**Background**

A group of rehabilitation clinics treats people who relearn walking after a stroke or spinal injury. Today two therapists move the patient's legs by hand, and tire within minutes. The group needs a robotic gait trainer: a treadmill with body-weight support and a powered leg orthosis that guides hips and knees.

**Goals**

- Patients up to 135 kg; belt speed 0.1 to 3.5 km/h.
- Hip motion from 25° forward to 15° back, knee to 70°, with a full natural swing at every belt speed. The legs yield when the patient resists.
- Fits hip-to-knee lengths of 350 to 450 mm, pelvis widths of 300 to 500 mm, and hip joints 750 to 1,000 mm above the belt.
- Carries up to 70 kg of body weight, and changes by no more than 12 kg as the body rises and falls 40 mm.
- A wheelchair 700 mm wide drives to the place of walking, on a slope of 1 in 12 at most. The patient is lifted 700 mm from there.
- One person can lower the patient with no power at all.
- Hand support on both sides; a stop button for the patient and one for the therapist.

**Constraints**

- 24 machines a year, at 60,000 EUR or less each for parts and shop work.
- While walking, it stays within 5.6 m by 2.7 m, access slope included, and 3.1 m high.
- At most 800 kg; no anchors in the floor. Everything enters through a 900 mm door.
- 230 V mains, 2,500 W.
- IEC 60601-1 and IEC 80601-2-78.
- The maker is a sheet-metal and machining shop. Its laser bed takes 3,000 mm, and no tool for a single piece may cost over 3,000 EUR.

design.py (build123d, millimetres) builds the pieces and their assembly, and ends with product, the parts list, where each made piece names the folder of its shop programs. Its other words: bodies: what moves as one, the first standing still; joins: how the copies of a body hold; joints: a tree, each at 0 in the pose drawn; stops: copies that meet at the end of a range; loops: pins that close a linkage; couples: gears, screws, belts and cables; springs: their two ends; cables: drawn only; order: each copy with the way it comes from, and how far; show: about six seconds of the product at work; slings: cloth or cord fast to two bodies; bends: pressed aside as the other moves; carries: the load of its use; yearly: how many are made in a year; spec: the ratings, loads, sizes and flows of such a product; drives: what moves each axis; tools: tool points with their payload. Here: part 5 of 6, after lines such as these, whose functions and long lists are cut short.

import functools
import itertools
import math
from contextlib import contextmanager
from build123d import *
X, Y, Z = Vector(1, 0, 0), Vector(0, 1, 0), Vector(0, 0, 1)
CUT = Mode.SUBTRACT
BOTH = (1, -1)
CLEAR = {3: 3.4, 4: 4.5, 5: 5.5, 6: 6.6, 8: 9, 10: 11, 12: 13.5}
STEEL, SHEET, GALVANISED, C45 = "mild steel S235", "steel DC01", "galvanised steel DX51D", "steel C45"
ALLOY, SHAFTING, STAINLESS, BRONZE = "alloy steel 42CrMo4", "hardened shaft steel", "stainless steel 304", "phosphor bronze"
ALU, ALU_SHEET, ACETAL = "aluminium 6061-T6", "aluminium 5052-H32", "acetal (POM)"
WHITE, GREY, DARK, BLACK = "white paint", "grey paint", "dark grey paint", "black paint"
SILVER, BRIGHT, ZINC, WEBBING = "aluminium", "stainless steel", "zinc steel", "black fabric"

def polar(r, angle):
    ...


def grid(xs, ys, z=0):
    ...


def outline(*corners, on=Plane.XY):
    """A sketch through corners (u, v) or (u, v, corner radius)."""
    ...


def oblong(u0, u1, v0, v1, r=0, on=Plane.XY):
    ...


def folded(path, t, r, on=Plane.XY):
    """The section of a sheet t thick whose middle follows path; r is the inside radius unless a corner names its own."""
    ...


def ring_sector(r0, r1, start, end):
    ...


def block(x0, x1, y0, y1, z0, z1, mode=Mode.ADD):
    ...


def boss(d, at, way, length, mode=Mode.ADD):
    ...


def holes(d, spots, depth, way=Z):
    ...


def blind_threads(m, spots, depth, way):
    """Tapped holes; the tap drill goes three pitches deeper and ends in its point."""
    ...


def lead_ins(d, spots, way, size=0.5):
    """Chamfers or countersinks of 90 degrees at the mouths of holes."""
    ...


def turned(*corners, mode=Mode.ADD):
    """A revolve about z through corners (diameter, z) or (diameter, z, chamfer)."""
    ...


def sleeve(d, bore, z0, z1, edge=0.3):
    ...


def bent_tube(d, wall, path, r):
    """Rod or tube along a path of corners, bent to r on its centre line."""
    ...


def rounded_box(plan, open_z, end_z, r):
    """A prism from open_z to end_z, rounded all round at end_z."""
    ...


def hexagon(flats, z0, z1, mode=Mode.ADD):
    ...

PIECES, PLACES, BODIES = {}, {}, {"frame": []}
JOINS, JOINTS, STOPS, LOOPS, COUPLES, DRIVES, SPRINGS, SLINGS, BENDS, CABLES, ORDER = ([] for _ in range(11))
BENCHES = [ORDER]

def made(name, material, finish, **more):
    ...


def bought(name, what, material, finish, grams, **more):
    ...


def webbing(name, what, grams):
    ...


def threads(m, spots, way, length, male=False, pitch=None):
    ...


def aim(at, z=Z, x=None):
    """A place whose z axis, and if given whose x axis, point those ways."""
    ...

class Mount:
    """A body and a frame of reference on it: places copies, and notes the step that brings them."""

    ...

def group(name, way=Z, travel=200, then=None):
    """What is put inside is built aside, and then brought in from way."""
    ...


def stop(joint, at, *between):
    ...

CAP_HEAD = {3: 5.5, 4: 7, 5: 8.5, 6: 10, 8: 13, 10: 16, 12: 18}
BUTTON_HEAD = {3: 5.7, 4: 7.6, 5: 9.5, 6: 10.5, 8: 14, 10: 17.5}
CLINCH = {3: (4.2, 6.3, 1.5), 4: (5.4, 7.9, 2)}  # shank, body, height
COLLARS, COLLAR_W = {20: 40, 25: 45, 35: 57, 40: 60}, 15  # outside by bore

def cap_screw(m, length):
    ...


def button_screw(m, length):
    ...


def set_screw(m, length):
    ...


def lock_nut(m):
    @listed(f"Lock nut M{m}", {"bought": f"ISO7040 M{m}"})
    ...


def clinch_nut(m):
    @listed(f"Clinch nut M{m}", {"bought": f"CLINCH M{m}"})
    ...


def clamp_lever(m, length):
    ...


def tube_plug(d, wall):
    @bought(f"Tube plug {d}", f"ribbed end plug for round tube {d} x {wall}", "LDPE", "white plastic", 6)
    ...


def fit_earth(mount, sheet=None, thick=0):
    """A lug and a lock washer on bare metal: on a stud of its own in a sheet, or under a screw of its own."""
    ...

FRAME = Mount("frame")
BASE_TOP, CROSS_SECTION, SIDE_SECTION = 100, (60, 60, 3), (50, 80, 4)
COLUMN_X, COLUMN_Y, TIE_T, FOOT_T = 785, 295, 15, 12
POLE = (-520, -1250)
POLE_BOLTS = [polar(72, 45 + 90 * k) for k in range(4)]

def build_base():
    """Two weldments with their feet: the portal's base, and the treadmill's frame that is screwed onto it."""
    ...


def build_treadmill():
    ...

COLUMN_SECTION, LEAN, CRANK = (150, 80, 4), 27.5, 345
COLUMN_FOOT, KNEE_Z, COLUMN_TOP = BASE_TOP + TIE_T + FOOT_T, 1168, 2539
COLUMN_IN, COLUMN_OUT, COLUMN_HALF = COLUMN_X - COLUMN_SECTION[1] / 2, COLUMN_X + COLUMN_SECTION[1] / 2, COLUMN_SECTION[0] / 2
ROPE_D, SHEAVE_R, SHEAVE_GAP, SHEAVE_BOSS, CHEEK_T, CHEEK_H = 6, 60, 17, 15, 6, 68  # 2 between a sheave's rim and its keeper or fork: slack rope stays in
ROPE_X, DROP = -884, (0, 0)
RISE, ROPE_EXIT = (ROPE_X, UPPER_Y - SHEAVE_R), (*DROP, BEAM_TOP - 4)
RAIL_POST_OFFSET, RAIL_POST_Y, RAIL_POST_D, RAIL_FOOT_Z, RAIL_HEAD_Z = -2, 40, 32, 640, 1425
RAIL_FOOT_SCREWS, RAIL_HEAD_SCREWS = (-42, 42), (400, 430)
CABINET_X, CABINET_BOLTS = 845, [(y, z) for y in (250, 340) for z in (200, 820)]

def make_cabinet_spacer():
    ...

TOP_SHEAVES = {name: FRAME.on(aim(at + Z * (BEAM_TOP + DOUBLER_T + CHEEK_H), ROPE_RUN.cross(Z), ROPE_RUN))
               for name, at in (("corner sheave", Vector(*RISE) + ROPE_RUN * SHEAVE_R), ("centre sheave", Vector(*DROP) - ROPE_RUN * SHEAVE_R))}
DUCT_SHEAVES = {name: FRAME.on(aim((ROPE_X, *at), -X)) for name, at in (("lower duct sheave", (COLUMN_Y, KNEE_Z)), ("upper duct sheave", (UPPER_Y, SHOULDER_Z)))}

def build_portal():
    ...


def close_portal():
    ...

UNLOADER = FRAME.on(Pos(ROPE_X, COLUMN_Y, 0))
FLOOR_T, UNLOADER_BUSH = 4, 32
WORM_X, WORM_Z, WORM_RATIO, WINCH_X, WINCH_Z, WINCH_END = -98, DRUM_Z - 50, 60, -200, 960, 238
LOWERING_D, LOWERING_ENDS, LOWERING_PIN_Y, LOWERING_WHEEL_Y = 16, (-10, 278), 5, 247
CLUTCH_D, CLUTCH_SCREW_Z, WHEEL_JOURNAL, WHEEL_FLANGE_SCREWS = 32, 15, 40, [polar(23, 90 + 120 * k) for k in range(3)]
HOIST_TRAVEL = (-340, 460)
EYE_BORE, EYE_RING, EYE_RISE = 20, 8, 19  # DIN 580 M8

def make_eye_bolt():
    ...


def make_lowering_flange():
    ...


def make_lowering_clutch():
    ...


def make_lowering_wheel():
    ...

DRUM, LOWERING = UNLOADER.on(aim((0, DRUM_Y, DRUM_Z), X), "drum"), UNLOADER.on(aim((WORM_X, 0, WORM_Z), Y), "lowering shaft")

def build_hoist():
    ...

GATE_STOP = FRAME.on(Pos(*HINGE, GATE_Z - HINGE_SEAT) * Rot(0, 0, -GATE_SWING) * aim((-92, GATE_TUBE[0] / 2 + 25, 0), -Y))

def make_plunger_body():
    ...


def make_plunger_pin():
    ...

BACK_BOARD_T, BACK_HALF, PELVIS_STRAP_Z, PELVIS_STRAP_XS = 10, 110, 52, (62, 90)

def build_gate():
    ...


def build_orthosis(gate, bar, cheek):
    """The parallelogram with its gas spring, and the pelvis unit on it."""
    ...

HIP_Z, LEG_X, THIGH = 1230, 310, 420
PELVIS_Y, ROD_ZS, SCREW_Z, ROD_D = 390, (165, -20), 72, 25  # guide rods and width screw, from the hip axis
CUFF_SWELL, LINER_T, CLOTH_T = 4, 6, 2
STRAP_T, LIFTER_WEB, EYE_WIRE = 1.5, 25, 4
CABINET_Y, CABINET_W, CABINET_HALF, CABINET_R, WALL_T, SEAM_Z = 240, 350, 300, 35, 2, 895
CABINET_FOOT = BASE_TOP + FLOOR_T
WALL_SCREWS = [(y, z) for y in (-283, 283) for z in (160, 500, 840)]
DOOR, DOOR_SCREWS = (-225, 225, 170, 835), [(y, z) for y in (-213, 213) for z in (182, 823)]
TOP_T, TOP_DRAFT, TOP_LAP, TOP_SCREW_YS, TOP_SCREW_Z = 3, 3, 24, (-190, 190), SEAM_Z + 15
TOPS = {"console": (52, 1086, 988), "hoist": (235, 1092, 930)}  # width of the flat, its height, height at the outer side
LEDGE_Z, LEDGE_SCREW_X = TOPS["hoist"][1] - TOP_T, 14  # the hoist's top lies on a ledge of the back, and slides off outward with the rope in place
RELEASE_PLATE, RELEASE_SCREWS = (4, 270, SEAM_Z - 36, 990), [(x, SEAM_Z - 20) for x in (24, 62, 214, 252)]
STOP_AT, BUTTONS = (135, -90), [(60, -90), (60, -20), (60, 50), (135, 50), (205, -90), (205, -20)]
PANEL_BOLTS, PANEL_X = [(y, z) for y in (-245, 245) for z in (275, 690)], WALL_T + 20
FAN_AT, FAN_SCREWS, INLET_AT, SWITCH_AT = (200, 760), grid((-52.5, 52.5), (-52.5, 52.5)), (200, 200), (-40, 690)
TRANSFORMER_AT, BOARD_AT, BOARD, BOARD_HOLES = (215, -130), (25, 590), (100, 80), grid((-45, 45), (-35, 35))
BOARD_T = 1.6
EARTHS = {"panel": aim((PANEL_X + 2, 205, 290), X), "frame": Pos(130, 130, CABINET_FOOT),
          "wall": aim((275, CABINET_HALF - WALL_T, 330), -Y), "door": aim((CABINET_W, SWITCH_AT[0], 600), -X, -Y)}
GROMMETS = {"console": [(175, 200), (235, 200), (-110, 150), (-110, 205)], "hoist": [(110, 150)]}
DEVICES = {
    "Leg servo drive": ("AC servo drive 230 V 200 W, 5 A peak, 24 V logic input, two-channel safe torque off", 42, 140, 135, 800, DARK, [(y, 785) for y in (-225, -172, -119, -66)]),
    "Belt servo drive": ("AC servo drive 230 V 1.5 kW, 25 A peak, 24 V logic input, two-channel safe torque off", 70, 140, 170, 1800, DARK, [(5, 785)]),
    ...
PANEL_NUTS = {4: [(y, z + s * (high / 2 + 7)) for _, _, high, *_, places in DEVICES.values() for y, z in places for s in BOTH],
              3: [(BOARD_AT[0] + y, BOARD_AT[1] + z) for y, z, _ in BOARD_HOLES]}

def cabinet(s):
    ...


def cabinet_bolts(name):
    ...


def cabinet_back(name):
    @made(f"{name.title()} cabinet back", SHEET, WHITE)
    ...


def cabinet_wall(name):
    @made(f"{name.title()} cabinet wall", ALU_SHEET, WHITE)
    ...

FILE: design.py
@functools.cache
def cabinet_door(name):
    @made(f"{name.title()} cabinet door", ALU_SHEET, WHITE)
    def make():
        with BuildPart() as door:
            extrude(oblong(*DOOR, 12), WALL_T, dir=Z)
            holes(CLEAR[4], DOOR_SCREWS, WALL_T)
            if name == "console":
                holes(22.5, [SWITCH_AT], WALL_T)
                holes(5, [tuple(EARTHS["door"].position)[1:]], WALL_T)
        return door.part
    return make


@made("Release plate", ALU_SHEET, WHITE)
def make_release_plate():
    rope = -ROPE_X - CABINET_X
    with BuildPart() as plate:  # behind the hoist cabinet
        extrude(oblong(*RELEASE_PLATE, 6), WALL_T, dir=Z)
        holes(CLEAR[4], RELEASE_SCREWS, WALL_T)
        holes(CLUTCH_D + 3, [(rope - WORM_X, WORM_Z)], WALL_T)
        holes(CLEAR[6], [(rope - WORM_X - x, WORM_Z - z) for x, z in WHEEL_FLANGE_SCREWS], WALL_T)  # wide, to centre the flange on the shaft
        holes(46, [(rope - WINCH_X, WINCH_Z)], WALL_T)
    return plate.part


@made("Top tab", ALU_SHEET, WHITE)
def make_top_tab():
    with BuildPart() as tab:
        extrude(oblong(-20, 20, SEAM_Z - 30, SEAM_Z + TOP_LAP, 4), WALL_T, dir=Z)
        holes(CLINCH[4][0], [(0, TOP_SCREW_Z)], WALL_T)
    return tab.part


def top_side(z):
    """How far the formed top stands beyond the faces that it is screwed to, at height z."""
    return TOP_T + 0.05 + (SEAM_Z + TOP_LAP - z) * math.tan(math.radians(TOP_DRAFT))


PANEL_SLOPE = math.degrees(math.atan2(TOPS["console"][1] - TOPS["console"][2], CABINET_W - WALL_T + top_side(TOPS["console"][2]) - TOPS["console"][0]))
PANEL = Pos(TOPS["console"][0], 0, TOPS["console"][1]) * Rot(0, PANEL_SLOPE, 0)


def top_body(name, wall):
    """The solid under a cabinet's top: its outside, or with wall its inside, which is also the forming tool."""
    flat, high, knee = TOPS[name]
    low, inner, outer, half = SEAM_Z - 40, -20 * (name == "hoist"), CABINET_W - WALL_T, CABINET_HALF - WALL_T
    with BuildPart() as body:
        with BuildSketch(Plane.XZ):
            add(outline((inner - top_side(low), low), (outer + top_side(low), low), (outer + top_side(knee), knee, 45), (flat, high, 45), (inner - top_side(high), high)))
            if wall:
                offset(amount=-wall, kind=Kind.INTERSECTION)
        extrude(amount=CABINET_HALF + 20, both=True)
        extrude(outline(*[(s * (half + top_side(z) - wall), z) for s, z in ((-1, low), (1, low), (1, high + 9), (-1, high + 9))], on=Plane.YZ), 400, both=True, mode=Mode.INTERSECT)
        ends = [e for f in body.faces() if abs(f.normal_at().Y) > 0.9 for e in f.edges()]
        fillet([e for e in ends if e.center().X > 12 and e.center().Z > low + 10], CABINET_R + 2 - wall)
        fillet([e for e in body.faces().sort_by(Axis.X)[0].edges() if e.center().Z > low + 10], 8 - wall)
        block(-50, 400, -350, 350, low - 10, SEAM_Z + 1 - 4 * wall, CUT)
    return body.part


ROPE_NOTCH, ROPE_NOTCH_W, RELEASE_NOTCH = (-ROPE_X - CABINET_X, CABINET_Y - COLUMN_Y - SHEAVE_R), 20, (RELEASE_PLATE[1] + 2, RELEASE_PLATE[3] + 2)


@functools.cache
def cabinet_top(name):
    @made(f"{name.title()} cabinet top", "ABS V0", "white plastic")
    def make():
        with BuildPart() as top:
            add(top_body(name, 0))
            add(top_body(name, TOP_T), mode=CUT)
            holes(5, [(-20, y, TOP_SCREW_Z) for y in TOP_SCREW_YS], 400, X)
            if name == "console":
                holes(22.5, [(PANEL * Pos(*at, 5)).position for at in [STOP_AT, *BUTTONS]], 15, -Plane(PANEL).z_dir)
            else:
                block(-50, 0, -350, 350, SEAM_Z, 1200, CUT)
                with BuildSketch(Plane.XY.offset(LEDGE_Z)):
                    SlotCenterPoint((0, ROPE_NOTCH[1]), ROPE_NOTCH, ROPE_NOTCH_W)
                extrude(amount=8, both=True, mode=CUT)
                block(-50, RELEASE_NOTCH[0], -CABINET_HALF - 20, 20 - CABINET_HALF, SEAM_Z, RELEASE_NOTCH[1], CUT)
                holes(5, [(LEDGE_SCREW_X, y, LEDGE_Z) for y in TOP_SCREW_YS], TOP_T)
        return top.part
    return make


@made("Console panel", ALU_SHEET, SILVER)
def make_console_panel():
    with BuildPart() as panel:
        extrude(oblong(25, 240, -135, 95, 12), 1.5, dir=Z)
        holes(22.5, [STOP_AT, *BUTTONS], 1.5)  # 22 mm control units
    return panel.part


CONTROLS = {"Stop button": ("mushroom emergency stop switch for a 22 mm hole, two break contacts, 24 V 6 A", "red plastic", [(29.5, 0), (29.5, 11), (24, 11), (24, 22), (40, 24), (40, 39, 4), (0, 39)]),
            "Push button": ("metal push button switch for a 22 mm hole, one make contact, 24 V 6 A", "chrome", [(29.5, 0), (29.5, 11, 1.5), (23, 11), (23, 10), (0, 10)]),
            "Screen button": ("raised push button switch for a 22 mm hole, one make contact, 24 V 6 A", "black plastic", [(29.5, 0), (29.5, 5, 1), (24, 5), (24, 18, 2), (0, 18)]),
            "Main switch": ("key-operated main switch 22 mm, 3-pole, 250 V 20 A", "chrome", [(34, 0), (34, 6, 1), (22, 6), (22, 14, 1), (0, 14)])}


@functools.cache
def control(name, part):
    what, finish, head = CONTROLS[name]
    if part == "head":
        @bought(name, what, "PA6", finish, 28, threads=threads(22, [(0, 0, 0)], -Z, 16, True, 1.5))
        def make():
            with BuildPart() as button:
                turned((0, -16), (22, -16, 0.8), (22, 0), *head)
            return button.part
    else:
        @bought(f"{name} contacts", f"fixing ring and contact block of the {what}", "PA6", "grey plastic", 32, threads=threads(22, [(0, 0, 0)], -Z, 16, pitch=1.5))
        def make():
            with BuildPart() as contacts:
                sleeve(29, 22, -16, 0, 0)
                block(-15, 15, -20, 20, -42, -16)
            return contacts.part
    return make


@made("Electrical panel", GALVANISED, ZINC)
def make_electrical_panel():
    with BuildPart() as panel:
        extrude(oblong(-262, 262, 230, 880, 8), 2, dir=Z)
        holes(CLEAR[8], PANEL_BOLTS, 2)
        holes(5, [tuple(EARTHS["panel"].position)[1:]], 2)
        for m, spots in PANEL_NUTS.items():
            holes(CLINCH[m][0], spots, 2)
    return panel.part


@functools.cache
def device(name):
    what, wide, high, deep, grams, finish, _ = DEVICES[name]

    @bought(name, what, "sheet metal and plastics", finish, grams)
    def make():
        with BuildPart() as unit:
            extrude(oblong(-wide / 2, wide / 2, -high / 2, high / 2, 2), deep - 10, dir=Z)
            block(-10, 10, -high / 2 - 13, high / 2 + 13, 0, 2)
            holes(CLEAR[4], [(0, s * (high / 2 + 7)) for s in BOTH], 2)
            for s in BOTH:
                block(4 - wide / 2, wide / 2 - 4, s * high * 0.15, s * high * 0.45, deep - 10, deep)  # keyed plugs
        return unit.part
    return make


@made("Interlock board", "FR4", "green plastic")
def make_interlock_board():
    with BuildPart() as board:
        extrude(oblong(-BOARD[0] / 2, BOARD[0] / 2, -BOARD[1] / 2, BOARD[1] / 2), BOARD_T, dir=Z)
        holes(3.2, BOARD_HOLES, BOARD_T)
    return board.part


@bought("Standoff M3", "hexagon standoff M3 x 10, male and female", "brass", "brass", 2.2, threads=threads(3, [(0, 0, 0)], -Z, 6, True) + threads(3, [(0, 0, 10)], -Z, 7))
def make_standoff():
    with BuildPart() as standoff:
        hexagon(5.5, 0, 10)
        boss(3, (0, 0, 0), -Z, 6)
        holes(3, [(0, 0, 3)], 7)
    return standoff.part


@bought("Transformer", "medical isolating transformer, toroid, 230 V to 230 V, 2500 VA, with inrush limiter and thermal cut-out", "copper and steel", BLACK, 19000)
def make_transformer():
    with BuildPart() as toroid:
        sleeve(210, 0, 0, 95, 0)
        fillet(toroid.edges().filter_by(GeomType.CIRCLE), 18)
        Hole(CLEAR[8] / 2)
    return toroid.part


@bought("Fan", "fan 120 x 25, 24 V 4 W, with finger guard", "PBT", "black plastic", 170, threads=threads(4, FAN_SCREWS, Z, 12))
def make_fan():
    with BuildPart() as fan:
        extrude(oblong(-60, 60, -60, 60, 6), 25, dir=Z)
        for r in (24, 35, 46):
            extrude([ring_sector(r, r + 9, 90 * k + 4, 90 * k + 86).face() for k in range(4)], 25, dir=Z, mode=CUT)
        holes(4, FAN_SCREWS, 12)
    return fan.part


@bought("Mains inlet", "IEC 60320 C20 inlet, 250 V 16 A, screw flange", "PA6", "black plastic", 30)
def make_mains_inlet():
    with BuildPart() as inlet:
        extrude(oblong(-27, 27, -17, 17, 5), 3, dir=Z)
        block(-17, 17, -13, 13, -25, 0)
        block(-14.5, 14.5, -10.5, 10.5, -18, 3, CUT)
        holes(CLEAR[3], [(22 * s, 0) for s in BOTH], 3)
    return inlet.part


@bought("Grommet", "rubber grommet, hole 40, bore 32, panel 2", "rubber", "black rubber", 6)
def make_grommet():
    with BuildPart() as grommet:
        turned((32, -3), (46, -3, 1), (46, 0), (40, 0), (40, WALL_T), (43, WALL_T), (40, WALL_T + 3), (32, WALL_T + 3))
    return grommet.part


SCREEN_AT, SCREEN_TILT, SCREEN_SIZE, GLASS, SCREEN_ARM_Y = (912, 170, 1250), 16, (150, 124, 64), (120, 96), 250
SCREEN = FRAME.on(Pos(*SCREEN_AT) * Rot(0, -SCREEN_TILT, 0) * aim((0, 0, 0), X))
SCREEN_BUTTON = (103, SCREEN_SIZE[1], 39)
VESA = grid((-50, 50), (-50, 50))  # VESA 100, M4


@made("Screen arm", STEEL, WHITE)
def make_screen_arm():
    low, high = (tuple(SCREEN.point(0, v, -5)[::2]) for v in (-65, 65))
    with BuildPart() as arm:
        extrude(outline((COLUMN_OUT, 1115), (905, 1115, 15), low, high, (COLUMN_OUT, 1365)), 8, dir=Z)
    return arm.part


@made("Screen plate", STEEL, WHITE)
def make_screen_plate():
    with BuildPart() as plate:
        extrude(oblong(-65, 95, -70, 70, 8), 5, dir=Z)
        holes(CLEAR[4], VESA, 5)
        Hole(15)
    return plate.part


@made("Screen housing", "PA12", WHITE)
def make_screen_housing():
    wide, high, deep = SCREEN_SIZE
    with BuildPart() as housing:
        for wall, mode in ((0, Mode.ADD), (3, CUT)):
            add(rounded_box(oblong(wall - wide, wide - wall, wall - high, high - wall, 26 - wall), deep, wall, 22 - wall), mode=mode)
        holes(CLEAR[4], VESA, 3)
        Hole(15)
        holes(22.5, [SCREEN_BUTTON], 3, -Y)
    return housing.part


TOUCHSCREEN = "12 inch touch panel 24 V 12 W with white front, VESA 100"


@bought("Touchscreen", TOUCHSCREEN, "ABS", "white plastic", 1400, threads=threads(4, [(x, y, 3) for x, y, _ in VESA], Z, 10))
def make_touchscreen():
    wide, high, deep = SCREEN_SIZE
    with BuildPart() as panel:
        extrude(oblong(3.4 - wide, wide - 3.4, 3.4 - high, high - 3.4, 22.6, on=Plane.XY.offset(deep - 8)), 12, dir=Z)
        fillet(panel.faces().sort_by(Axis.Z)[-1].edges(), 3.5)
        extrude(oblong(-80, 80, -70, 70, 8, on=Plane.XY.offset(3)), deep - 10, dir=Z)
        block(-GLASS[0] - 1, GLASS[0] + 1, -GLASS[1] - 1, GLASS[1] + 1, deep + 2, deep + 4, CUT)
        extrude(oblong(-85, 85, -GLASS[1] - 16, -GLASS[1] - 7, 4, on=Plane.XY.offset(deep + 4)), 4, dir=-Z, mode=CUT)  # loudspeaker slot
        holes(4, [(x, y, 3) for x, y, _ in VESA], 10)
    return panel.part


@bought("Touchscreen glass", TOUCHSCREEN, "glass", "#7fa9c9 plastic", 220)
def make_touchscreen_glass():
    with BuildPart() as glass:
        block(-GLASS[0], GLASS[0], -GLASS[1], GLASS[1], SCREEN_SIZE[2] + 2, SCREEN_SIZE[2] + 4)
    return glass.part


def fit_control(mount, name, at, grip):
    mount.put(control(name, "head"), Pos(*at), Z, 30)
    mount.put(control("Push button" if name == "Screen button" else name, "contacts"), Pos(*at) * Pos(0, 0, -grip), -Z, 20)


def build_electrics(box):
    fit_earth(box.on(EARTHS["frame"]), "Console cabinet floor-1", FLOOR_T)
    panel = box.on(aim((PANEL_X + 2, 0, 0), X))
    with group("electrical panel", box.way(X), 400):
        plate = panel.put(make_electrical_panel, Pos(0, 0, -2))
        for m, spots in PANEL_NUTS.items():
            panel.nuts(clinch_nut(m), [(*at, -2) for at in spots], -Z, plate)
        for name, (_, _, high, *_, places) in DEVICES.items():
            for y, z in places:
                panel.put(device(name), Pos(y, z, 0))
                panel.screws(button_screw(4, 8), [(y, z + s * (high / 2 + 7), 2) for s in BOTH], Z)
        fit_earth(box.on(EARTHS["panel"]), plate, 2)
        board = panel.on(Pos(*BOARD_AT, 0))
        board.screws(make_standoff, BOARD_HOLES, Z)
        board.put(make_interlock_board, Pos(0, 0, 10))
        board.screws(button_screw(3, 8), [(x, y, 10 + BOARD_T) for x, y, _ in BOARD_HOLES], Z)
    panel.screws(button_screw(8, 20), PANEL_BOLTS, Z)
    box.put(make_transformer, Pos(*TRANSFORMER_AT, CABINET_FOOT), X, 300)
    box.screws(cap_screw(8, 110), [(*TRANSFORMER_AT, CABINET_FOOT + 95)], Z)
    box.screws(lock_nut(8), [(*TRANSFORMER_AT, BASE_TOP)], -Z)

def build_cabinet(s, name, inside):
    box = cabinet(s)
    face = box.on(aim((0, 0, 0), X))
    with group(f"{name} cabinet back", box.way(X), 400):
        back = face.put(cabinet_back(name))
        for at in PANEL_BOLTS * (s > 0):
            face.put(make_cabinet_spacer, Pos(*at, WALL_T), weld=back)
        if s > 0:
            face.nuts(clinch_nut(4), [(y, TOP_SCREW_Z, WALL_T) for y in TOP_SCREW_YS], Z, back)
        else:
            box.nuts(clinch_nut(4), [(LEDGE_SCREW_X, y, LEDGE_Z - WALL_T) for y in TOP_SCREW_YS], -Z, back)
        for at in GROMMETS[name]:
            face.put(make_grommet, Pos(*at, 0), -Z, 15, snap=back)
    face.screws(button_screw(8, 20), [(*at, WALL_T) for at in cabinet_bolts(name)], Z)
    inside(box)
    with group(f"{name} cabinet wall", box.way(X), 400):
        wall = box.put(cabinet_wall(name))
        for y in TOP_SCREW_YS:
            tab = face.put(make_top_tab, Pos(y, 0, CABINET_W - 2 * WALL_T), -Z, weld=wall)
            face.nuts(clinch_nut(4), [(y, TOP_SCREW_Z, CABINET_W - 2 * WALL_T)], -Z, tab)
        face.nuts(clinch_nut(4), [(*at, 2 * WALL_T) for at in WALL_SCREWS], Z, wall)
        face.nuts(clinch_nut(4), [(*at, CABINET_W - WALL_T) for at in DOOR_SCREWS], -Z, wall)
        if s > 0:
            fit_earth(box.on(EARTHS["wall"]), wall, WALL_T)
            box.nuts(clinch_nut(3), [(INLET_AT[0] + 22 * k, CABINET_HALF - WALL_T, INLET_AT[1]) for k in BOTH], -Y, wall)
            box.put(make_fan, aim((FAN_AT[0], CABINET_HALF - WALL_T, FAN_AT[1]), -Y), -Y)
            box.screws(button_screw(4, 12), [(FAN_AT[0] + x, CABINET_HALF, FAN_AT[1] + z) for x, z, _ in FAN_SCREWS], Y)
            box.put(make_mains_inlet, aim((INLET_AT[0], CABINET_HALF, INLET_AT[1]), Y), Y)
            box.screws(button_screw(3, 8), [(INLET_AT[0] + 22 * k, CABINET_HALF + 3, INLET_AT[1]) for k in BOTH], Y)
        else:
            box.nuts(clinch_nut(4), [(x, WALL_T - CABINET_HALF, z) for x, z in RELEASE_SCREWS], Y, wall)
    face.screws(button_screw(4, 8), WALL_SCREWS, -Z)
    if s < 0:
        LOWERING.put(make_lowering_clutch, Pos(0, 0, LOWERING_WHEEL_Y))
        for way in (X, Y):
            LOWERING.screws(set_screw(4, 8), [way * CLUTCH_D / 2 + Z * (LOWERING_WHEEL_Y + CLUTCH_SCREW_Z)], way)
        flange = LOWERING.on(Pos(0, 0, LOWERING_WHEEL_Y), "frame")
        wheel = flange.on(body="lowering wheel")
        with group("release plate", box.way(-Y), 60):
            box.put(make_release_plate, aim((0, -CABINET_HALF, 0), -Y))
            flange.unit([(make_lowering_flange, flange.body), (make_lowering_wheel, wheel.body)])
            flange.screws(button_screw(5, 10), [(*at, -WALL_T) for at in WHEEL_FLANGE_SCREWS], -Z)
        flange.joint("lowering wheel", "hinge", wheel, (0, 0, 25), Z)
    with group(f"{name} cabinet top", *((Z, 26, box.way(X) * 450) if s > 0 else (box.way(X), 450))):
        box.put(cabinet_top(name))
        if s > 0:
            desk = box.on(PANEL)
            desk.put(make_console_panel)
            for at in [STOP_AT, *BUTTONS]:
                fit_control(desk, "Stop button" if at == STOP_AT else "Push button", (*at, 1.5), 1.5 + TOP_T)
    seat = top_side(TOP_SCREW_Z - BUTTON_HEAD[4] / 2)
    face.screws(button_screw(4, 8), [(y, TOP_SCREW_Z, CABINET_W - WALL_T + seat) for y in TOP_SCREW_YS], Z)
    if s > 0:
        face.screws(button_screw(4, 8), [(y, TOP_SCREW_Z, -seat) for y in TOP_SCREW_YS], -Z)
    else:
        box.screws(button_screw(4, 8), [(LEDGE_SCREW_X, y, LEDGE_Z + TOP_T) for y in TOP_SCREW_YS], Z)
    with group(f"{name} cabinet door", box.way(X), 80):
        door = face.put(cabinet_door(name), Pos(0, 0, CABINET_W))
        if s > 0:
            fit_earth(box.on(EARTHS["door"]), door, WALL_T)
            fit_control(face, "Main switch", (*SWITCH_AT, CABINET_W + WALL_T), WALL_T)
    face.screws(button_screw(4, 8), [(*at, CABINET_W + WALL_T) for at in DOOR_SCREWS], Z)


def build_screen():
    SCREEN.put(make_screen_housing)
    fit_control(SCREEN.on(aim(SCREEN_BUTTON, Y, Z)), "Screen button", (0, 0, 0), 3)
    JOINS.append([*SCREEN.unit([(make_touchscreen, "frame"), (make_touchscreen_glass, "frame")], travel=80), "glue"])
    SCREEN.screws(cap_screw(4, 14), [(x, y, -5) for x, y, _ in VESA], -Z)


# ---------------------------------------------------------------- handrails

RAIL_D, RAIL_Z, RAIL_SWING, RAIL_OFFSET, RAIL_BEND, RAIL_POST_BEND = 35, 1098, 10, -38, 90, 100
RAIL_WALL, RAIL_POST_WALL, RAIL_FOOT_T, RAIL_SLIT, RAIL_BORE = 3, 6, 10, 2, RAIL_D + 0.3
CLAMP_FRONT, CLAMP_BACK, RAIL_BOLT_YS, RAIL_LEVER, RAIL_PIN_Z = -25, RAIL_POST_D / 2 + 20, (-12, 22), (25, 14), -12
# Three staggered rows of index holes lock height and swing. The rows that swing the grips away from the patient reach lowest, so that every hole keeps the rail out of the legs' sweep.
RAIL_TRAVEL, RAIL_STEP = (-256, 112), 48
RAIL_ROWS = {0: (-96, 96), 10: (-224, 112), 20: (-256, 80)}  # by outward swing: lowest and highest hole, from where the rail is drawn
RAIL_FIRST, RAIL_SECOND, RAIL_TURN, RAIL_RISE, GRIP_LENGTH, GRIP_RING = 365, 615, 75, 18, 245, 6
RAIL_CLAMP_HALF = 28
RAIL_STOP_ZS = [RAIL_Z + end + s * (RAIL_CLAMP_HALF + CAP_HEAD[5] / 2) for s, end in zip((-1, 1), RAIL_TRAVEL)]
COLUMN_FRONT = COLUMN_Y - COLUMN_HALF
RAIL_POST = [(0, RAIL_POST_Y, RAIL_HEAD_Z + 22), (0, RAIL_POST_Y, RAIL_FOOT_Z), (0, COLUMN_FRONT - RAIL_FOOT_T, RAIL_FOOT_Z)]


@functools.cache
def rail_post(side):
    @made(f"{side.title()} rail post", STAINLESS, BRIGHT)
    def make():
        s = 1 if side == "left" else -1
        with BuildPart() as post:
            bent_tube(RAIL_POST_D, RAIL_POST_WALL, RAIL_POST, RAIL_POST_BEND)
            for swing, (low, high) in RAIL_ROWS.items():  # index holes
                holes(10.2, [(0, RAIL_POST_Y, RAIL_Z + s * RAIL_PIN_Z + z) for z in range(low, high + 1, RAIL_STEP)], RAIL_POST_D, Y.rotate(Axis.Z, s * (swing - RAIL_SWING)))
            holes(5, [(0, RAIL_POST_Y, z) for z in RAIL_STOP_ZS], RAIL_POST_D, Y)
        return post.part
    return make


@made("Rail post foot", STAINLESS, BRIGHT)
def make_rail_post_foot():
    with BuildPart() as plate:
        extrude(oblong(-22, 22, -60, 60, 6), RAIL_FOOT_T, dir=Z)
        holes(CLEAR[8], [(0, 0), *[(0, z) for z in RAIL_FOOT_SCREWS]], RAIL_FOOT_T)
    return plate.part


def on_slant(along, off):
    """(y, z) of a point that far up the slanted column and that far off its front face."""
    up, out = polar(along, 90 + LEAN), polar(COLUMN_HALF + off, 180 + LEAN)
    return COLUMN_Y + up[0] + out[0], KNEE_Z + up[1] + out[1]


SLANT_NORMAL = Vector(0, *polar(1, 180 + LEAN))


@made("Rail post head", ALU, SILVER)
def make_rail_post_head():
    front, toe, tip = RAIL_POST_Y - 24, 335, RAIL_HEAD_SCREWS[1] + 14
    with BuildPart() as head:
        extrude(outline((front, RAIL_HEAD_Z), (on_slant(toe, 0)[0], RAIL_HEAD_Z), on_slant(toe, 0), on_slant(tip, 0), on_slant(tip, 12), (*on_slant(tip - 62, 12), 10), (front, RAIL_HEAD_Z + 30), on=Plane.YZ), 22, both=True)
        holes(RAIL_POST_D + 0.3, [(0, RAIL_POST_Y, RAIL_HEAD_Z)], 22)
        holes(CLEAR[8], [(0, *on_slant(along, 0)) for along in RAIL_HEAD_SCREWS], 12, SLANT_NORMAL)
    return head.part


@made("Rail clamp", ALU, WHITE)
def make_rail_clamp():
    with BuildPart() as clamp:
        extrude(oblong(RAIL_OFFSET - 23, 36, CLAMP_FRONT, CLAMP_BACK, 5), RAIL_CLAMP_HALF, both=True)
        Hole(RAIL_POST_D / 2 + 0.05)
        block(0, 36, -RAIL_SLIT / 2, RAIL_SLIT / 2, -RAIL_CLAMP_HALF, RAIL_CLAMP_HALF, CUT)
        holes(RAIL_BORE, [(RAIL_OFFSET, CLAMP_FRONT, 0)], 70, Y)
        holes(8.2, [(RAIL_OFFSET, y, 0) for y in RAIL_BOLT_YS], RAIL_CLAMP_HALF, -Z)
        holes(8, [(RAIL_OFFSET, y, 0) for y in RAIL_BOLT_YS], RAIL_CLAMP_HALF)
        holes(CLEAR[8], [(RAIL_LEVER[0], 0, RAIL_LEVER[1])], 40, Y)
        holes(8, [(RAIL_LEVER[0], 0, RAIL_LEVER[1])], 40, -Y)
        holes(16, [(0, 0, RAIL_PIN_Z)], 40, Y)
    return clamp.part


def rail_way(s):
    flat, rise = polar(1, RAIL_RISE)
    return Vector(*polar(flat, -90 - s * RAIL_TURN), rise)


def rail_path(s):
    corner = Vector(0, -RAIL_FIRST, 0)
    return [(0, CLAMP_BACK + 8, 0), tuple(corner), tuple(corner + rail_way(s) * RAIL_SECOND)]


@functools.cache
def handrail(side):
    @made(f"{side.title()} handrail", "structural steel S355", WHITE)
    def make():
        with BuildPart() as rail:
            bent_tube(RAIL_D, RAIL_WALL, rail_path(1 if side == "left" else -1), RAIL_BEND)
            holes(8.2, [(0, y, -RAIL_D) for y in RAIL_BOLT_YS], 2 * RAIL_D)
        return rail.part
    return make


@made("Rail sleeve", STEEL, WHITE)
def make_rail_sleeve():
    with BuildPart() as tube:
        turned((RAIL_D + 0.2, 0), (54, 0, 0.5), (54, 50, 4), (RAIL_D + 0.2, 50))
    return tube.part


GRIP = "rubber grip 44 x 245 for 35 mm tube, with aluminium end cap and end ring"


@bought("Hand grip", GRIP, "rubber", "black rubber", 150)
def make_hand_grip():
    with BuildPart() as grip:
        sleeve(44, RAIL_D, -GRIP_LENGTH, 0, 1)
    return grip.part


@bought("Grip cap", GRIP, "aluminium", "chrome", 22)
def make_grip_cap():
    with BuildPart() as cap:
        turned((0, 0), (43, 0), (43, GRIP_RING, 2.5), (0, GRIP_RING))
    return cap.part


@bought("Grip ring", GRIP, "aluminium", "chrome", 8)
def make_grip_ring():
    with BuildPart() as ring:
        sleeve(44, RAIL_BORE, -GRIP_LENGTH - GRIP_RING, -GRIP_LENGTH, 0.5)
    return ring.part


RAIL_STOP = "emergency stop station, 40 mm head, 2 NC, for a 35 mm tube"


@bought("Rail stop case", RAIL_STOP, "PC", "white plastic", 190, threads=threads(6, [(0, -RAIL_D / 2, 20)], -Y, 8.5))
def make_rail_stop_case():
    with BuildPart() as case:
        block(-27, 27, -26, 36, -48, 48)
        fillet(case.edges(), 8)
        Hole(RAIL_BORE / 2)
        holes(22, [(0, 36, 10)], 12, -Y)
        holes(28, [(0, 28, 10)], 4, -Y)
        holes(6, [(0, 0, 20)], 26, -Y)
    return case.part


@bought("Rail stop head", RAIL_STOP, "PA6", "red plastic", 22)
def make_rail_stop_head():
    with BuildPart() as head:
        turned((0, -12), (28, -12), (28, -8), (22, -8), (22, 5), (40, 6), (40, 18, 4), (0, 18))
    return head.part


def build_rail(s, side):
    """The right clamp is the left one upside down."""
    post, name = FRAME.on(Pos(s * (COLUMN_X + RAIL_POST_OFFSET), 0, 0)), f"{side} handrail"
    swung = post.on(Pos(0, RAIL_POST_Y, RAIL_Z) * Rot(0, 0, -s * RAIL_SWING), name)
    clamp, rail, way = swung.on(aim((0, 0, 0), Z * s, X * s)), swung.on(Pos(s * RAIL_OFFSET, 0, 0)), rail_way(s)
    plunger = clamp.on(body=f"{name} pin")
    with group(f"{side} rail post", -X * s, 120):
        tube = post.put(rail_post(side))
        post.put(make_rail_post_foot, aim((0, COLUMN_FRONT, RAIL_FOOT_Z), -Y), Y, weld=tube)
        slide = clamp.put(make_rail_clamp, way=Z * s, travel=400)
        _, pin = clamp.unit([(make_plunger_body, name), (make_plunger_pin, plunger.body)], aim((0, CLAMP_BACK, RAIL_PIN_Z), Y), Y, 40)
        clamp.put(clamp_lever(8, 50), aim((RAIL_LEVER[0], CLAMP_BACK, RAIL_LEVER[1]), Y, Z * s), Y)
        ends = post.screws(cap_screw(5, 16), [(0, RAIL_POST_Y + RAIL_POST_D / 2, z) for z in RAIL_STOP_ZS], Y)
        post.put(make_rail_post_head)
    post.screws(button_screw(8, 30), [(0, COLUMN_FRONT - RAIL_FOOT_T, RAIL_FOOT_Z + z) for z in RAIL_FOOT_SCREWS], -Y, X * (-s * 300))
    post.screws(button_screw(8, 30), [(0, *on_slant(along, 12)) for along in RAIL_HEAD_SCREWS], SLANT_NORMAL)
    with group(name, rail.way(-Y), 85):
        bar = rail.put(handrail(side))
        rail.put(make_rail_sleeve, aim((0, CLAMP_FRONT, 0), -Y), Y, 130, weld=bar)
        rail.put(tube_plug(RAIL_D, RAIL_WALL), aim(rail_path(s)[0], Y), Y, 20, press=bar)
    clamp.screws(cap_screw(8, 55), [(RAIL_OFFSET, y, -RAIL_CLAMP_HALF) for y in RAIL_BOLT_YS], -Z)
    tip = rail.on(aim(rail_path(s)[-1], way, Z.cross(way).normalized()))
    station = tip.on(Pos(0, 0, -GRIP_LENGTH - GRIP_RING - 50))
    station.unit([(make_rail_stop_case, name), (make_rail_stop_head, name, aim((0, 36, 10), Y))], travel=360)
    station.screws(set_screw(6, 10), [(0, -RAIL_D / 2 - 10, 20)], -Y)
    grip = tip.unit([(make, name) for make in (make_hand_grip, make_grip_cap, make_grip_ring)], travel=GRIP_LENGTH + 15)
    JOINS.extend([part, bar, "glue"] for part in grip[:2])

    clamp.joint(plunger.body, "slide", plunger, (0, CLAMP_BACK, RAIL_PIN_Z), Y, (0, 10))
    post.joint(name, "slide", swung, (0, RAIL_POST_Y, RAIL_Z), Z, RAIL_TRAVEL, after={plunger.body: 10}, holds_by=[pin, tube])  # it also swings from row to row
    for end, screw in zip(RAIL_TRAVEL, ends):
        stop(name, end, slide, screw)
    return station, rail


# ---------------------------------------------------------------- monitor on its pole, drawn from the pole's axis

STAND = FRAME.on(Pos(*POLE, 0))
MAST = STAND.on(body="monitor")
SLEEVE_D, SLEEVE_TOP, POLE_D, POLE_ENDS, ARM_Z = 110, 895, 40, (640, 1620), 1533
ARM_SCREWS, TILT_SCREWS = [(x, ARM_Z + z) for x in (-22, 22) for z in (-30, 30)], [(285, ARM_Z - 12 + z) for z in (-14, 14)]
PACKER_SCREWS = [(285, ARM_Z + z) for z in (-46, 28)]
MONITOR_AT, MONITOR_SIZE = (288, 56, 1555), (318, 179)
CONDUIT_AT, CONDUIT_Z, HEAD_SCREW = (-38, 1462), 1372, (21, ARM_Z)
CAP_ENDS, CAP_KNOB_Z, CONDUIT_CLIP = (-20, 62), 49, (326, 36, 1447)
CAP_WAYS = [Y.rotate(Axis.Z, 120 * k) for k in range(3)]


@made("Sleeve flange", STEEL, WHITE)
def make_sleeve_flange():
    with BuildPart() as flange:
        sleeve(170, 40, 0, 10, 0)
        holes(CLEAR[8], POLE_BOLTS, 10)
    return flange.part


@made("Pole sleeve", STEEL, WHITE)
def make_pole_sleeve():
    with BuildPart() as tube:
        sleeve(SLEEVE_D, SLEEVE_D - 4, BASE_TOP + 10, SLEEVE_TOP, 0)
        for way in CAP_WAYS:
            holes(CLEAR[5], [(0, 0, SLEEVE_TOP - 10)], SLEEVE_D, way)
    return tube.part


@made("Sleeve cap", ALU, WHITE)
def make_sleeve_cap():
    low, high = CAP_ENDS
    with BuildPart() as cap:
        turned((POLE_D + 0.2, low, 0.5), (SLEEVE_D - 4.4, low, 1), (SLEEVE_D - 4.4, 0), (SLEEVE_D, 0), (SLEEVE_D, 6), (98, 20), (66, 36), (66, high, 1), (POLE_D + 0.2, high, 1))
        for way in CAP_WAYS:
            blind_threads(5, [way * (SLEEVE_D / 2 - 2.2) - Z * 10], 10, -way)
        holes(8, [(0, 0, CAP_KNOB_Z)], 40, -X)
    return cap.part


@made("Monitor pole", STAINLESS, BRIGHT)
def make_monitor_pole():
    with BuildPart() as pole:
        sleeve(POLE_D, POLE_D - 4, *POLE_ENDS, 0)
        holes(24, [(0, 0, CONDUIT_Z)], POLE_D, -Y)  # the conduit leaves here
    return pole.part


@bought("Pole bush", "ribbed cable bush for round tube 40 x 2", "LDPE", "black plastic", 5)
def make_pole_bush():
    shank = POLE_D - 4 + 0.08
    with BuildPart() as bush:
        turned((30, -12), (shank, -12, 1), (shank, 0), (POLE_D, 0), (POLE_D, 4, 1.5), (30, 4, 1.5))
    return bush.part


@made("Pole block", ALU, SILVER)
def make_pole_block():
    with BuildPart() as clamp:
        block(-30, 30, -30, 30, ARM_Z - 45, ARM_Z + 45)
        holes(POLE_D + 0.2, [(0, 0, ARM_Z - 45)], 90)
        holes(8, [(0, 0, ARM_Z + 25 * s) for s in BOTH], 30, -X)
        blind_threads(6, [(x, 30, z) for x, z in ARM_SCREWS], 12, -Y)
        blind_threads(4, [(-30, *HEAD_SCREW)], 10, X)
    return clamp.part


@made("Monitor arm", ALU, DARK)
def make_monitor_arm():
    with BuildPart() as arm:
        extrude(outline(*[(x, ARM_Z + z, 4) for x, z in ((-30, -46), (170, -46), (170, -36), (310, -36), (310, 14), (170, 14), (170, 46), (-30, 46))]), 10, dir=Z)
        holes(CLEAR[6], ARM_SCREWS + TILT_SCREWS, 10)
    return arm.part


@made("Monitor packer", ALU, BLACK)
def make_monitor_packer():
    with BuildPart() as packer:
        extrude(oblong(255, 325, ARM_Z - 56, ARM_Z + 38, 16), 10, dir=Z)
        holes(6, TILT_SCREWS, 10)
        holes(CLEAR[6], PACKER_SCREWS, 10)
    return packer.part


@made("Monitor plate", STEEL, DARK)
def make_monitor_plate():
    x, _, z = MONITOR_AT
    with BuildPart() as plate:
        extrude(oblong(x - 92, x + 92, z - 94, z + 94, 8), 6, dir=Z)
        holes(6, PACKER_SCREWS, 6)
        holes(8, TILT_SCREWS, 6)
        holes(CLEAR[4], [(x + u, z + v - 22) for u, v, _ in VESA], 6)
        holes(10, grid((x - 45, x + 45), (z + 62,)), 6)
        holes(CLEAR[5], grid((x - 66, x + 66), (z + 62,)), 6)
        holes(4, [(CONDUIT_CLIP[0], CONDUIT_CLIP[2] + 22)], 6)
    return plate.part


@made("Pole head", "PA12", WHITE)
def make_pole_head():
    top = POLE_ENDS[1] + 18
    with BuildPart() as head:
        for wall, mode in ((0, Mode.ADD), (3, CUT)):
            with BuildPart() as body:
                extrude(outline((wall - 62, top - 230), (55 - wall, top - 230), (55 - wall, top - wall), (-32 + wall / 3, top - wall), (wall - 62, top - 22 - wall / 2), on=Plane.YZ), 42 - wall, both=True)
                fillet(body.edges(), 12 - wall)
            add(body.part, mode=mode)
        block(-50, 50, -70, 70, top - 240, top - 200, CUT)
        for z in range(-12, 13, 6):  # vent
            block(-2, 18, -63, -58, ARM_Z - 5 + z - 1.5, ARM_Z - 5 + z + 1.5, CUT)
        boss(34, (39.5, *CONDUIT_AT), X, 10)  # gland of the conduit
        holes(24, [(20, *CONDUIT_AT)], 30, X)
        boss(12, (-30, *HEAD_SCREW), -X, 10)
        holes(CLEAR[4], [(-30, *HEAD_SCREW)], 12, -X)
        block(20, 50, 29, 41, top - 200, ARM_Z + 47, CUT)
        turned((30, top - 2), (44, top - 2), (44, POLE_ENDS[1]), (POLE_D - 4.8, POLE_ENDS[1]), (POLE_D - 4.8, POLE_ENDS[1] - 20, 1), (30, POLE_ENDS[1] - 20))  # plugs the pole
    return head.part


@bought("Monitor", "28 inch monitor 24 V 45 W, VESA 100", "ABS and glass", "#55708c plastic", 5200, threads=threads(4, [(x, y - 22, 0) for x, y, _ in VESA], -Z, 10))
def make_monitor():
    wide, high = MONITOR_SIZE
    with BuildPart() as monitor:
        extrude(oblong(-wide, wide, -high, high, 6, on=Plane.XY.offset(-38)), 16, dir=-Z)
        loft([oblong(8 - wide, wide - 8, 8 - high, high - 8, 10, on=Plane.XY.offset(-38)).face(), oblong(50 - wide, wide - 50, 12 - high, high - 28, 14, on=Plane.XY.offset(-14)).face()])
        extrude(oblong(-110, 135, -125, 108, 12, on=Plane.XY.offset(-14)), 14, dir=Z)
        extrude(outline((4 - wide, 2 - high, 4), (wide - 4, 2 - high, 4), (wide - 4, 52 - high, 4), (0, 84 - high, 2000), (4 - wide, 52 - high, 4), on=Plane.XY.offset(-38)), 34, dir=Z)  # loudspeaker bar
        block(45 - wide, wide - 45, 44, 50, -20, -11)
        for x0, x1 in ((30 - wide, -112), (137, wide - 30)):
            block(x0, x1, 37, 44, -30, -11, CUT)  # vent under the rib
        block(12 - wide, wide - 12, 16 - high, high - 12, -54, -52, CUT)
        block(69, 95, -high, -126, -14, 0, CUT)  # cable notch
        holes(10, grid((-290, -120, 240), (38 - high,), -4), 8, -Z)
        holes(5, grid(range(-290, 291, 145), (high - 4,), -38), 3, -Z)  # case screws
        holes(4, [(x, y - 22, 0) for x, y, _ in VESA], 10, -Z)
    return monitor.part


@bought("Conduit clip", "screw-on clip for 20 mm conduit", "PA6", "grey plastic", 8)
def make_conduit_clip():
    with BuildPart() as clip:
        boss(27, (-16, 0, 0), X, 32)
        block(-16, 16, 11, 14, 0, 29)
        holes(20.4, [(-16, 0, 0)], 32, X)
        holes(CLEAR[4], [(0, 11, 22)], 3, Y)
    return clip.part


def build_monitor():
    with group("monitor sleeve", Z, 50):
        STAND.put(make_pole_sleeve, weld=STAND.put(make_sleeve_flange, Pos(0, 0, BASE_TOP)))
    STAND.screws(button_screw(8, 20), [(*at, BASE_TOP + 10) for at in POLE_BOLTS], Z)
    with group("monitor pole", Z, 340):  # the collar on the cap carries it when the knob is undone; the one at its foot keeps it in
        pole = MAST.put(make_monitor_pole)
        cap = STAND.put(make_sleeve_cap, Pos(0, 0, SLEEVE_TOP), -Z, 340)
        ends = MAST.collar(POLE_D, aim((0, 0, SLEEVE_TOP + CAP_ENDS[1]), Z, Y), Z, 680, pole, lever=True), MAST.collar(POLE_D, Pos(0, 0, POLE_ENDS[0] + 15), -Z, 40, pole)
        MAST.put(make_pole_bush, aim((0, 0, POLE_ENDS[0]), -Z), -Z, 20, press=pole)
    for way in CAP_WAYS:
        STAND.screws(button_screw(5, 10), [way * (SLEEVE_D / 2) + Z * (SLEEVE_TOP - 10)], way)
    knob = STAND.knob(8, 16, (-POLE_D / 2, 0, SLEEVE_TOP + CAP_KNOB_Z), -X)
    MAST.put(make_pole_block, travel=150)
    MAST.screws(set_screw(8, 10), [(-30, 0, ARM_Z + 25 * s) for s in BOTH], -X)
    MAST.put(make_monitor_arm, aim((0, 40, 0), -Y), Y)
    MAST.screws(cap_screw(6, 20), [(x, 40, z) for x, z in ARM_SCREWS], Y)
    MAST.put(make_pole_head, travel=210)
    MAST.screws(cap_screw(4, 20), [(-42, *HEAD_SCREW)], -X)
    with group("monitor", Y, 50):
        screen, clip = MAST.on(aim(MONITOR_AT, -Y)), MAST.on(Pos(*CONDUIT_CLIP))
        screen.put(make_monitor)
        MAST.put(make_monitor_plate, aim((0, MONITOR_AT[1], 0), -Y), -Y)
        screen.screws(button_screw(4, 12), [(x, y - 22, 6) for x, y, _ in VESA], Z)
        MAST.put(make_monitor_packer, aim((0, 50, 0), -Y), -Y)
        MAST.screws(cap_screw(6, 14), [(x, 40, z) for x, z in PACKER_SCREWS], -Y)
        clip.put(make_conduit_clip, way=-Y)
        clip.screws(button_screw(4, 8), [(0, 11, 22)], -Y)
    MAST.screws(cap_screw(6, 20), [(x, 30, z) for x, z in TILT_SCREWS], -Y)
    travel = (0, SLEEVE_TOP + CAP_ENDS[0] - POLE_ENDS[0] - 15 - COLLAR_W)
    STAND.joint("monitor height", "slide", MAST, (0, 0, SLEEVE_TOP), Z, travel, holds_by=[knob, pole])  # it also turns
    for end, collar in zip(travel, ends):
        stop("monitor height", end, collar, cap)


# ---------------------------------------------------------------- spreader and harness

SPREADER = Mount("spreader")
HOOK_X, HOOK_Y, HOOK_Z, HOOK_WIRE, HOOK_CROWN, HOOK_LENGTH = 245, 90, 1997, 9, 24, 105  # the wire's crown and foot lie that far down the strap's line
ARM_T, ARM_SEAT, ARM_SADDLE, ARM_CROWN = 20, EYE_RISE + (EYE_BORE - HOOK_WIRE) / 2 - HOOK_CROWN, 54, 80
LUG_Z, LUG_R, LUG_BORE, LUG_CHAMFER = 2107, 27, 24, 2  # the eye tears out at 42 kN
HOOK_R, HOOK_GATE = 21, (-88, -52)
MAIN_HOOK_Z = LUG_Z + (LUG_BORE - HOOK_WIRE) / 2 - 0.15 - HOOK_CROWN
PAD_HALF, PAD_ZS, PAD_FOAM = 220, (1974, 2082), 25
STRAP_LEAN, STRAP_LENGTH, VEST, VEST_ZS, VEST_T = 12, 682, (150, 84), (1318, 1516), 5
CINCH_Y, CINCH_ZS = -18, (1490, 1428)
LOOP_X, LOOP_Z, LOOP_LEAN, LOOP_R, LOOP_BUCKLE, LOOP_PAD_T = 25, 1040, 8, 65, 248, 8  # 930 from crotch to spreader; the buckles let out 150 more


def on_strap_line(out, up):
    """(x, z) of a point that far outside the left straps' line, and that far up it."""
    return tuple(Vector(HOOK_X, HOOK_Z) + Vector(out, up).rotate(Axis.Z, -STRAP_LEAN))[:2]


@made("Spreader plate", STEEL, BLACK)
def make_spreader_plate():
    ledge = [on_strap_line(s * ARM_T / 2, up) for s, up in ((1, ARM_SADDLE - 30), (1, ARM_SADDLE), (-1, ARM_SADDLE), (-1, ARM_CROWN))]
    half = [(PAD_HALF + 8, PAD_ZS[0] + 8, 15), *ledge, (LUG_R + 6, PAD_ZS[1] - 4, 6), (LUG_R - 2, LUG_Z + LUG_R, LUG_R)]
    with BuildPart() as plate:
        extrude(outline(*half, *[(-c[0], *c[1:]) for c in half[::-1]]), 10, dir=Z)
        for s in BOTH:
            extrude(oblong(s * 40, s * 195, 2010, 2050, 18), 10, dir=Z, mode=CUT)
            lead_ins(LUG_BORE, [(0, LUG_Z, 5 + 5 * s)], -Z * s, LUG_CHAMFER)
        holes(LUG_BORE, [(0, LUG_Z)], 10)
    return plate.part


@made("Spreader arm", STEEL, BLACK)
def make_spreader_arm():
    end, top = HOOK_Y + 16, ARM_SEAT + 22
    half = [(20, ARM_SADDLE, 20), (HOOK_Y - 22, ARM_SEAT, 12), (end, ARM_SEAT, 3), (end, top, 5), (HOOK_Y - 13, top, 12), (26, ARM_CROWN, 35)]
    with BuildPart() as arm:  # it rides on the plate's ledge and leans with the straps, so that its eye bolts are pulled straight
        extrude(outline(*half, *[(-c[0], *c[1:]) for c in half[::-1]]), ARM_T / 2, both=True)
        holes(8, [(s * HOOK_Y, ARM_SEAT) for s in BOTH], top - ARM_SEAT, Y)
    return arm.part


@made("Spreader foam", "foam", "black foam")
def make_spreader_foam():
    with BuildPart() as foam:
        extrude(oblong(-PAD_HALF, PAD_HALF, PAD_ZS[0] + 13, PAD_ZS[1] - 13, 3), PAD_FOAM, dir=Z)
    return foam.part


@made("Spreader cover", "fabric", "#39424e fabric")
def make_spreader_cover():
    half = [(6, PAD_ZS[1]), (6 + PAD_FOAM, PAD_ZS[1]), (6 + PAD_FOAM, PAD_ZS[0])]
    with BuildPart() as cover:
        extrude(folded(half + [(-y, z) for y, z in half[::-1]], CLOTH_T, 12, on=Plane.YZ), PAD_HALF, both=True)
    return cover.part


def wire_loop(d, corners):
    """A closed loop of wire, symmetric about y: its right half runs from the foot through corners (x, y, radius) to the crown."""
    path = outline(*corners, *[(-c[0], *c[1:]) for c in corners[::-1] if c[0]]).wire()
    with BuildSketch(Plane(path @ 0, z_dir=path % 0)) as section:
        Circle(d / 2)
    sweep(section.sketch, path)


KARABINER = "pear karabiner EN 362, 90 x 9, alloy steel, self-locking gate, 22 kN"  # the rope's bears 16 times the patient, 5.5 times the winch's peak


def hook_ring(mode):
    """The karabiner's wire without its gate (CUT), or the gate alone (INTERSECT)."""
    wire_loop(HOOK_WIRE, [(14, -HOOK_LENGTH, 7), (25, -HOOK_CROWN, HOOK_R)])
    block(0, 40, *HOOK_GATE, -HOOK_WIRE, HOOK_WIRE, mode)


@bought("Snap hook", KARABINER, "steel", BRIGHT, 85)
def make_snap_hook():
    with BuildPart() as hook:
        hook_ring(CUT)
    return hook.part


@bought("Snap hook gate", KARABINER, "steel", BRIGHT, 30)
def make_hook_gate():
    with BuildPart() as gate:  # its hinge pin, spring and nose are left out
        hook_ring(Mode.INTERSECT)
        low, high = (face.center() for face in gate.faces().filter_by(Axis.Y).sort_by(Axis.Y))
        boss(13, low + (high - low) / 3, (high - low).normalized(), 22)  # locking sleeve
    return gate.part


THIMBLE_D, THIMBLE_LENGTH, FERRULE_LENGTH = 8, 46, 27
THIMBLE_Z = MAIN_HOOK_Z + HOOK_LENGTH - (HOOK_WIRE + THIMBLE_D) / 2


@bought("Rope ferrule", "thimble eye with swaged ferrule EN 13411-3 on 6 mm 7 x 19 wire rope, 21 kN, proof-loaded, other end plain", "steel and aluminium", SILVER, 35)
def make_rope_ferrule():
    with BuildPart() as eye:
        wire_loop(THIMBLE_D, [(16, 0, 12), (0, THIMBLE_LENGTH + 22, 4.5)])
        boss(20, (0, THIMBLE_LENGTH, 0), Y, FERRULE_LENGTH)
        holes(ROPE_D, [(0, THIMBLE_LENGTH + FERRULE_LENGTH, 0)], 12, -Y)
    return eye.part


@webbing("Shoulder strap", "44 wide, loop end, 10 kN", 68)
def make_shoulder_strap():
    side, top = HOOK_WIRE / 2 + STRAP_T / 2, HOOK_WIRE / 2 + STRAP_T / 2 - HOOK_LENGTH
    near = STRAP_T + 0.05 - side
    half = [(8, top + 5), (8, top - 15), (22, top - 45), (22, -STRAP_LENGTH)]
    with BuildPart() as strap:  # its loop is gathered into the hook, and drawn one ply thick
        extrude(folded([(-STRAP_LENGTH, -side), (top, -side), (top, side), (top - 9, side), (top - 22, near), (top - 400, near)], STRAP_T, 3.5, on=Plane.YZ), 22, both=True)
        extrude(outline(*half, *[(-x, y) for x, y in half[::-1]]), 10, both=True, mode=Mode.INTERSECT)
    return strap.part


@made("Shoulder pad", "foam", WEBBING)
def make_shoulder_pad():
    with BuildPart() as pad:
        extrude(oblong(-40, 40, -460, -HOOK_LENGTH - 22, 16), 20, dir=Z)
    return pad.part


@bought("Buckle", "cam buckle (sprung strap clip) for 45 mm webbing, steel", "steel", "chrome", 30)
def make_buckle():
    with BuildPart() as buckle:
        extrude(oblong(-29, 29, -21, 21, 5), 3, dir=Z)
        for s in BOTH:
            extrude(oblong(-23, 23, s * 3, s * 15, 2), 3, dir=Z, mode=CUT)
        block(-26, 26, -3, 3, -4.4, 0)
        block(-22.3, 22.3, -3, 3, -2 * STRAP_T - 0.05, 0, CUT)
    return buckle.part


@made("Vest", "fabric", WEBBING)
def make_vest():
    x, y = (v - VEST_T / 2 for v in VEST)
    with BuildPart() as vest:
        extrude(folded([(16, -y), (x, -y), (x, y), (-x, y), (-x, -y), (-16, -y)], VEST_T, 36, on=Plane.XY.offset(VEST_ZS[0])), VEST_ZS[1] - VEST_ZS[0], dir=Z)
    return vest.part


@made("Vest strap", "fabric", WEBBING)
def make_vest_strap():
    with BuildPart() as strap:  # sewn to one side of the opening; its free end goes through the buckle on the other
        extrude(folded([(-75, STRAP_T / 2), (0, STRAP_T / 2), (12, 1.5 * STRAP_T), (110, 1.5 * STRAP_T)], STRAP_T, 12, on=Plane.XZ), 22, both=True)
    return strap.part


@functools.cache
def buckle_strap(size):
    @made(f"{size} buckle strap", "fabric", WEBBING)
    def make():
        with BuildPart() as strap:  # its loop round the buckle's bar is left out
            extrude(oblong(-22, 22, -25, {"Short": 30, "Long": 90}[size], 3), STRAP_T, dir=Z)
        return strap.part
    return make


@made("Strap tail", "fabric", WEBBING)
def make_strap_tail():
    with BuildPart() as tail:
        extrude(oblong(-20, 20, -600, 18, 3), STRAP_T, dir=Z)
    return tail.part


LOOP_YS = (VEST_T + 1.5 * STRAP_T - VEST[1], VEST[1] - VEST_T - STRAP_T / 2)


@made("Leg loop", "fabric", WEBBING)
def make_leg_loop():
    front, back = LOOP_YS
    with BuildPart() as loop:  # sewn on behind, buckled in front
        extrude(folded([(front, LOOP_BUCKLE + 180), (front, 0), (back, 0), (back, LOOP_BUCKLE + 130)], STRAP_T, LOOP_R, on=Plane.YZ), 22, both=True)
    return loop.part


@made("Loop pad", "foam", WEBBING)
def make_loop_pad():
    inset = (STRAP_T + LOOP_PAD_T) / 2
    front, back = LOOP_YS[0] + inset, LOOP_YS[1] - inset
    with BuildPart() as pad:
        extrude(folded([(front, 170), (front, inset), (back, inset), (back, 170)], LOOP_PAD_T, LOOP_R - LOOP_PAD_T, on=Plane.YZ), 23, both=True)
    return pad.part


def fit_buckle(mount, ply, *free):
    """A buckle over two plies of webbing: its own strap is the upper (1) or the lower one (2)."""
    strap = mount.put(buckle_strap("Long" if ply == 1 else "Short"), Pos(0, 0, -ply * STRAP_T), Y, 120)
    mount.put(make_buckle, way=Y, travel=220, clamp=[strap, *free])
    return strap


def hook_in(mount, make, at, axis, angle, path, eye):
    """A ring that comes along path, and is then turned into eye."""
    name = mount.add(make, Location())
    BENCHES[-1].append({"put": [name], "turn": {"at": mount.point(*at), "axis": list(mount.way(axis)), "angle": angle}, "path": [list(mount.way(Vector(*move))) for move in path]})
    JOINS.append([name, eye, "linked"])
    return name


def hang_hook(mount, eye):
    return hook_in(mount, make_snap_hook, (0, -HOOK_CROWN - HOOK_R, 0), Z, 130, [(-15, -45, 0)], eye)

def build_harness():
    with group("harness", -Y, 20):
        plate = SPREADER.put(make_spreader_plate, aim((0, 5, 0), -Y))
        for s in BOTH:
            end = SPREADER.on(Pos(s * HOOK_X, 0, HOOK_Z) * Rot(0, s * STRAP_LEAN, 0))
            end.put(make_spreader_arm, aim((0, 0, 0), X), weld=plate)
        foams = [SPREADER.put(make_spreader_foam, aim((0, s * 5, 0), Y * s, -X * s), Y * s, glue=plate) for s in BOTH]
        SPREADER.put(make_spreader_cover, in_place="wound", glue=foams)
        straps = []
        for x, y, _ in grid(BOTH, BOTH):
            corner = SPREADER.on(aim((x * HOOK_X, y * HOOK_Y, HOOK_Z), Y * y, -X * y) * Rot(0, 0, x * y * STRAP_LEAN))
            eye = corner.put(make_eye_bolt, aim((0, ARM_SEAT, 0), -Y), -Y, 25)
            hook = corner.on(aim((0, 0, 0), -Z * x * y, -X * x * y))  # gate outward
            straps.append(corner.put(make_shoulder_strap, in_place="threaded", tie=hang_hook(hook, eye)))
            hook.put(make_hook_gate, way=Z, travel=20)
            corner.put(make_buckle, Pos(0, -245, STRAP_T + 0.05 - HOOK_WIRE / 2), -Y, 470, clamp=straps[-1])
            corner.put(make_shoulder_pad, Pos(0, 0, -HOOK_WIRE / 2 - STRAP_T - 20), -Z, 20, glue=straps[-1])  # sewn on in a cloth sleeve
        vest = SPREADER.put(make_vest, way=-Z, travel=220, sew=straps)
        for s, z in zip(BOTH, (VEST_ZS[0] + 40, VEST_ZS[1] - 35)):
            leg, shut = SPREADER.on(Pos(s * LOOP_X, 0, LOOP_Z) * Rot(0, s * LOOP_LEAN, 0)), []
            with group(f"leg loop {s}", -Z, 200):
                loop = leg.put(make_leg_loop)
                leg.put(make_loop_pad, way=X, glue=loop)
                shut.append(fit_buckle(leg.on(aim((0, VEST_T - VEST[1], LOOP_BUCKLE), -Y)), 1, loop))
            with group(f"vest strap at {z}", -Y, 60):
                strap = SPREADER.put(make_vest_strap, aim((0, -VEST[1], z), -Y, X * s))
                shut += [strap, fit_buckle(SPREADER.on(aim((s * 45, -VEST[1] - 2 * STRAP_T, z), -Y, -Z * s)), 2, strap)]
            for side in BOTH:
                cinch = SPREADER.on(aim((side * (VEST[0] + 2 * STRAP_T), CINCH_Y, CINCH_ZS[s > 0]), X * side, -Z * side))
                with group(f"cinch {side} {s}", X * side, 20):
                    shut.append(fit_buckle(cinch, 2, cinch.put(buckle_strap("Long"), Pos(0, 0, -STRAP_T))))
            with group(f"pelvis buckle {s}", X * s, 20):
                shut.append(fit_buckle(SPREADER.on(aim((s * (VEST[0] + 2 * STRAP_T), CINCH_Y, HIP_Z + SCREW_Z + PELVIS_STRAP_Z), X * s, -Z * s)), 2))
            BENDS.append([f"Pelvis strap-{BOTH.index(s) + 1}", f"Buckle-{len(PLACES['Buckle'])}"])
            JOINS.extend([end, vest, "sew"] for end in shut)
            if s > 0:
                SPREADER.put(make_strap_tail, aim((-24, -VEST[1] - STRAP_T, z), -Y), -Y, sew=strap)
    main = SPREADER.on(aim((*DROP, MAIN_HOOK_Z), X, -Y))
    hook_in(SPREADER.on(aim((*DROP, THIMBLE_Z), -Y)), make_rope_ferrule, (0, 0, 0), X, 90, [(0, -24, 0), (0, 0, 45)], hang_hook(main, plate))
    main.put(make_hook_gate, way=Z, travel=20)
    FRAME.joint("hoist", "cord", SPREADER, ROPE_EXIT, -Z, HOIST_TRAVEL)


# ---------------------------------------------------------------- the whole machine, in the order of assembly

build_base()
build_treadmill()
build_portal()
build_cabinet(-1, "hoist", lambda box: build_hoist())
build_cabinet(1, "console", build_electrics)
close_portal()
build_screen()
GATE, *GATE_COPIES = build_gate()
LEGS = build_orthosis(GATE, *GATE_COPIES)
RAIL_STATIONS = build_rail(-1, "right"), build_rail(1, "left")
build_harness()
build_monitor()
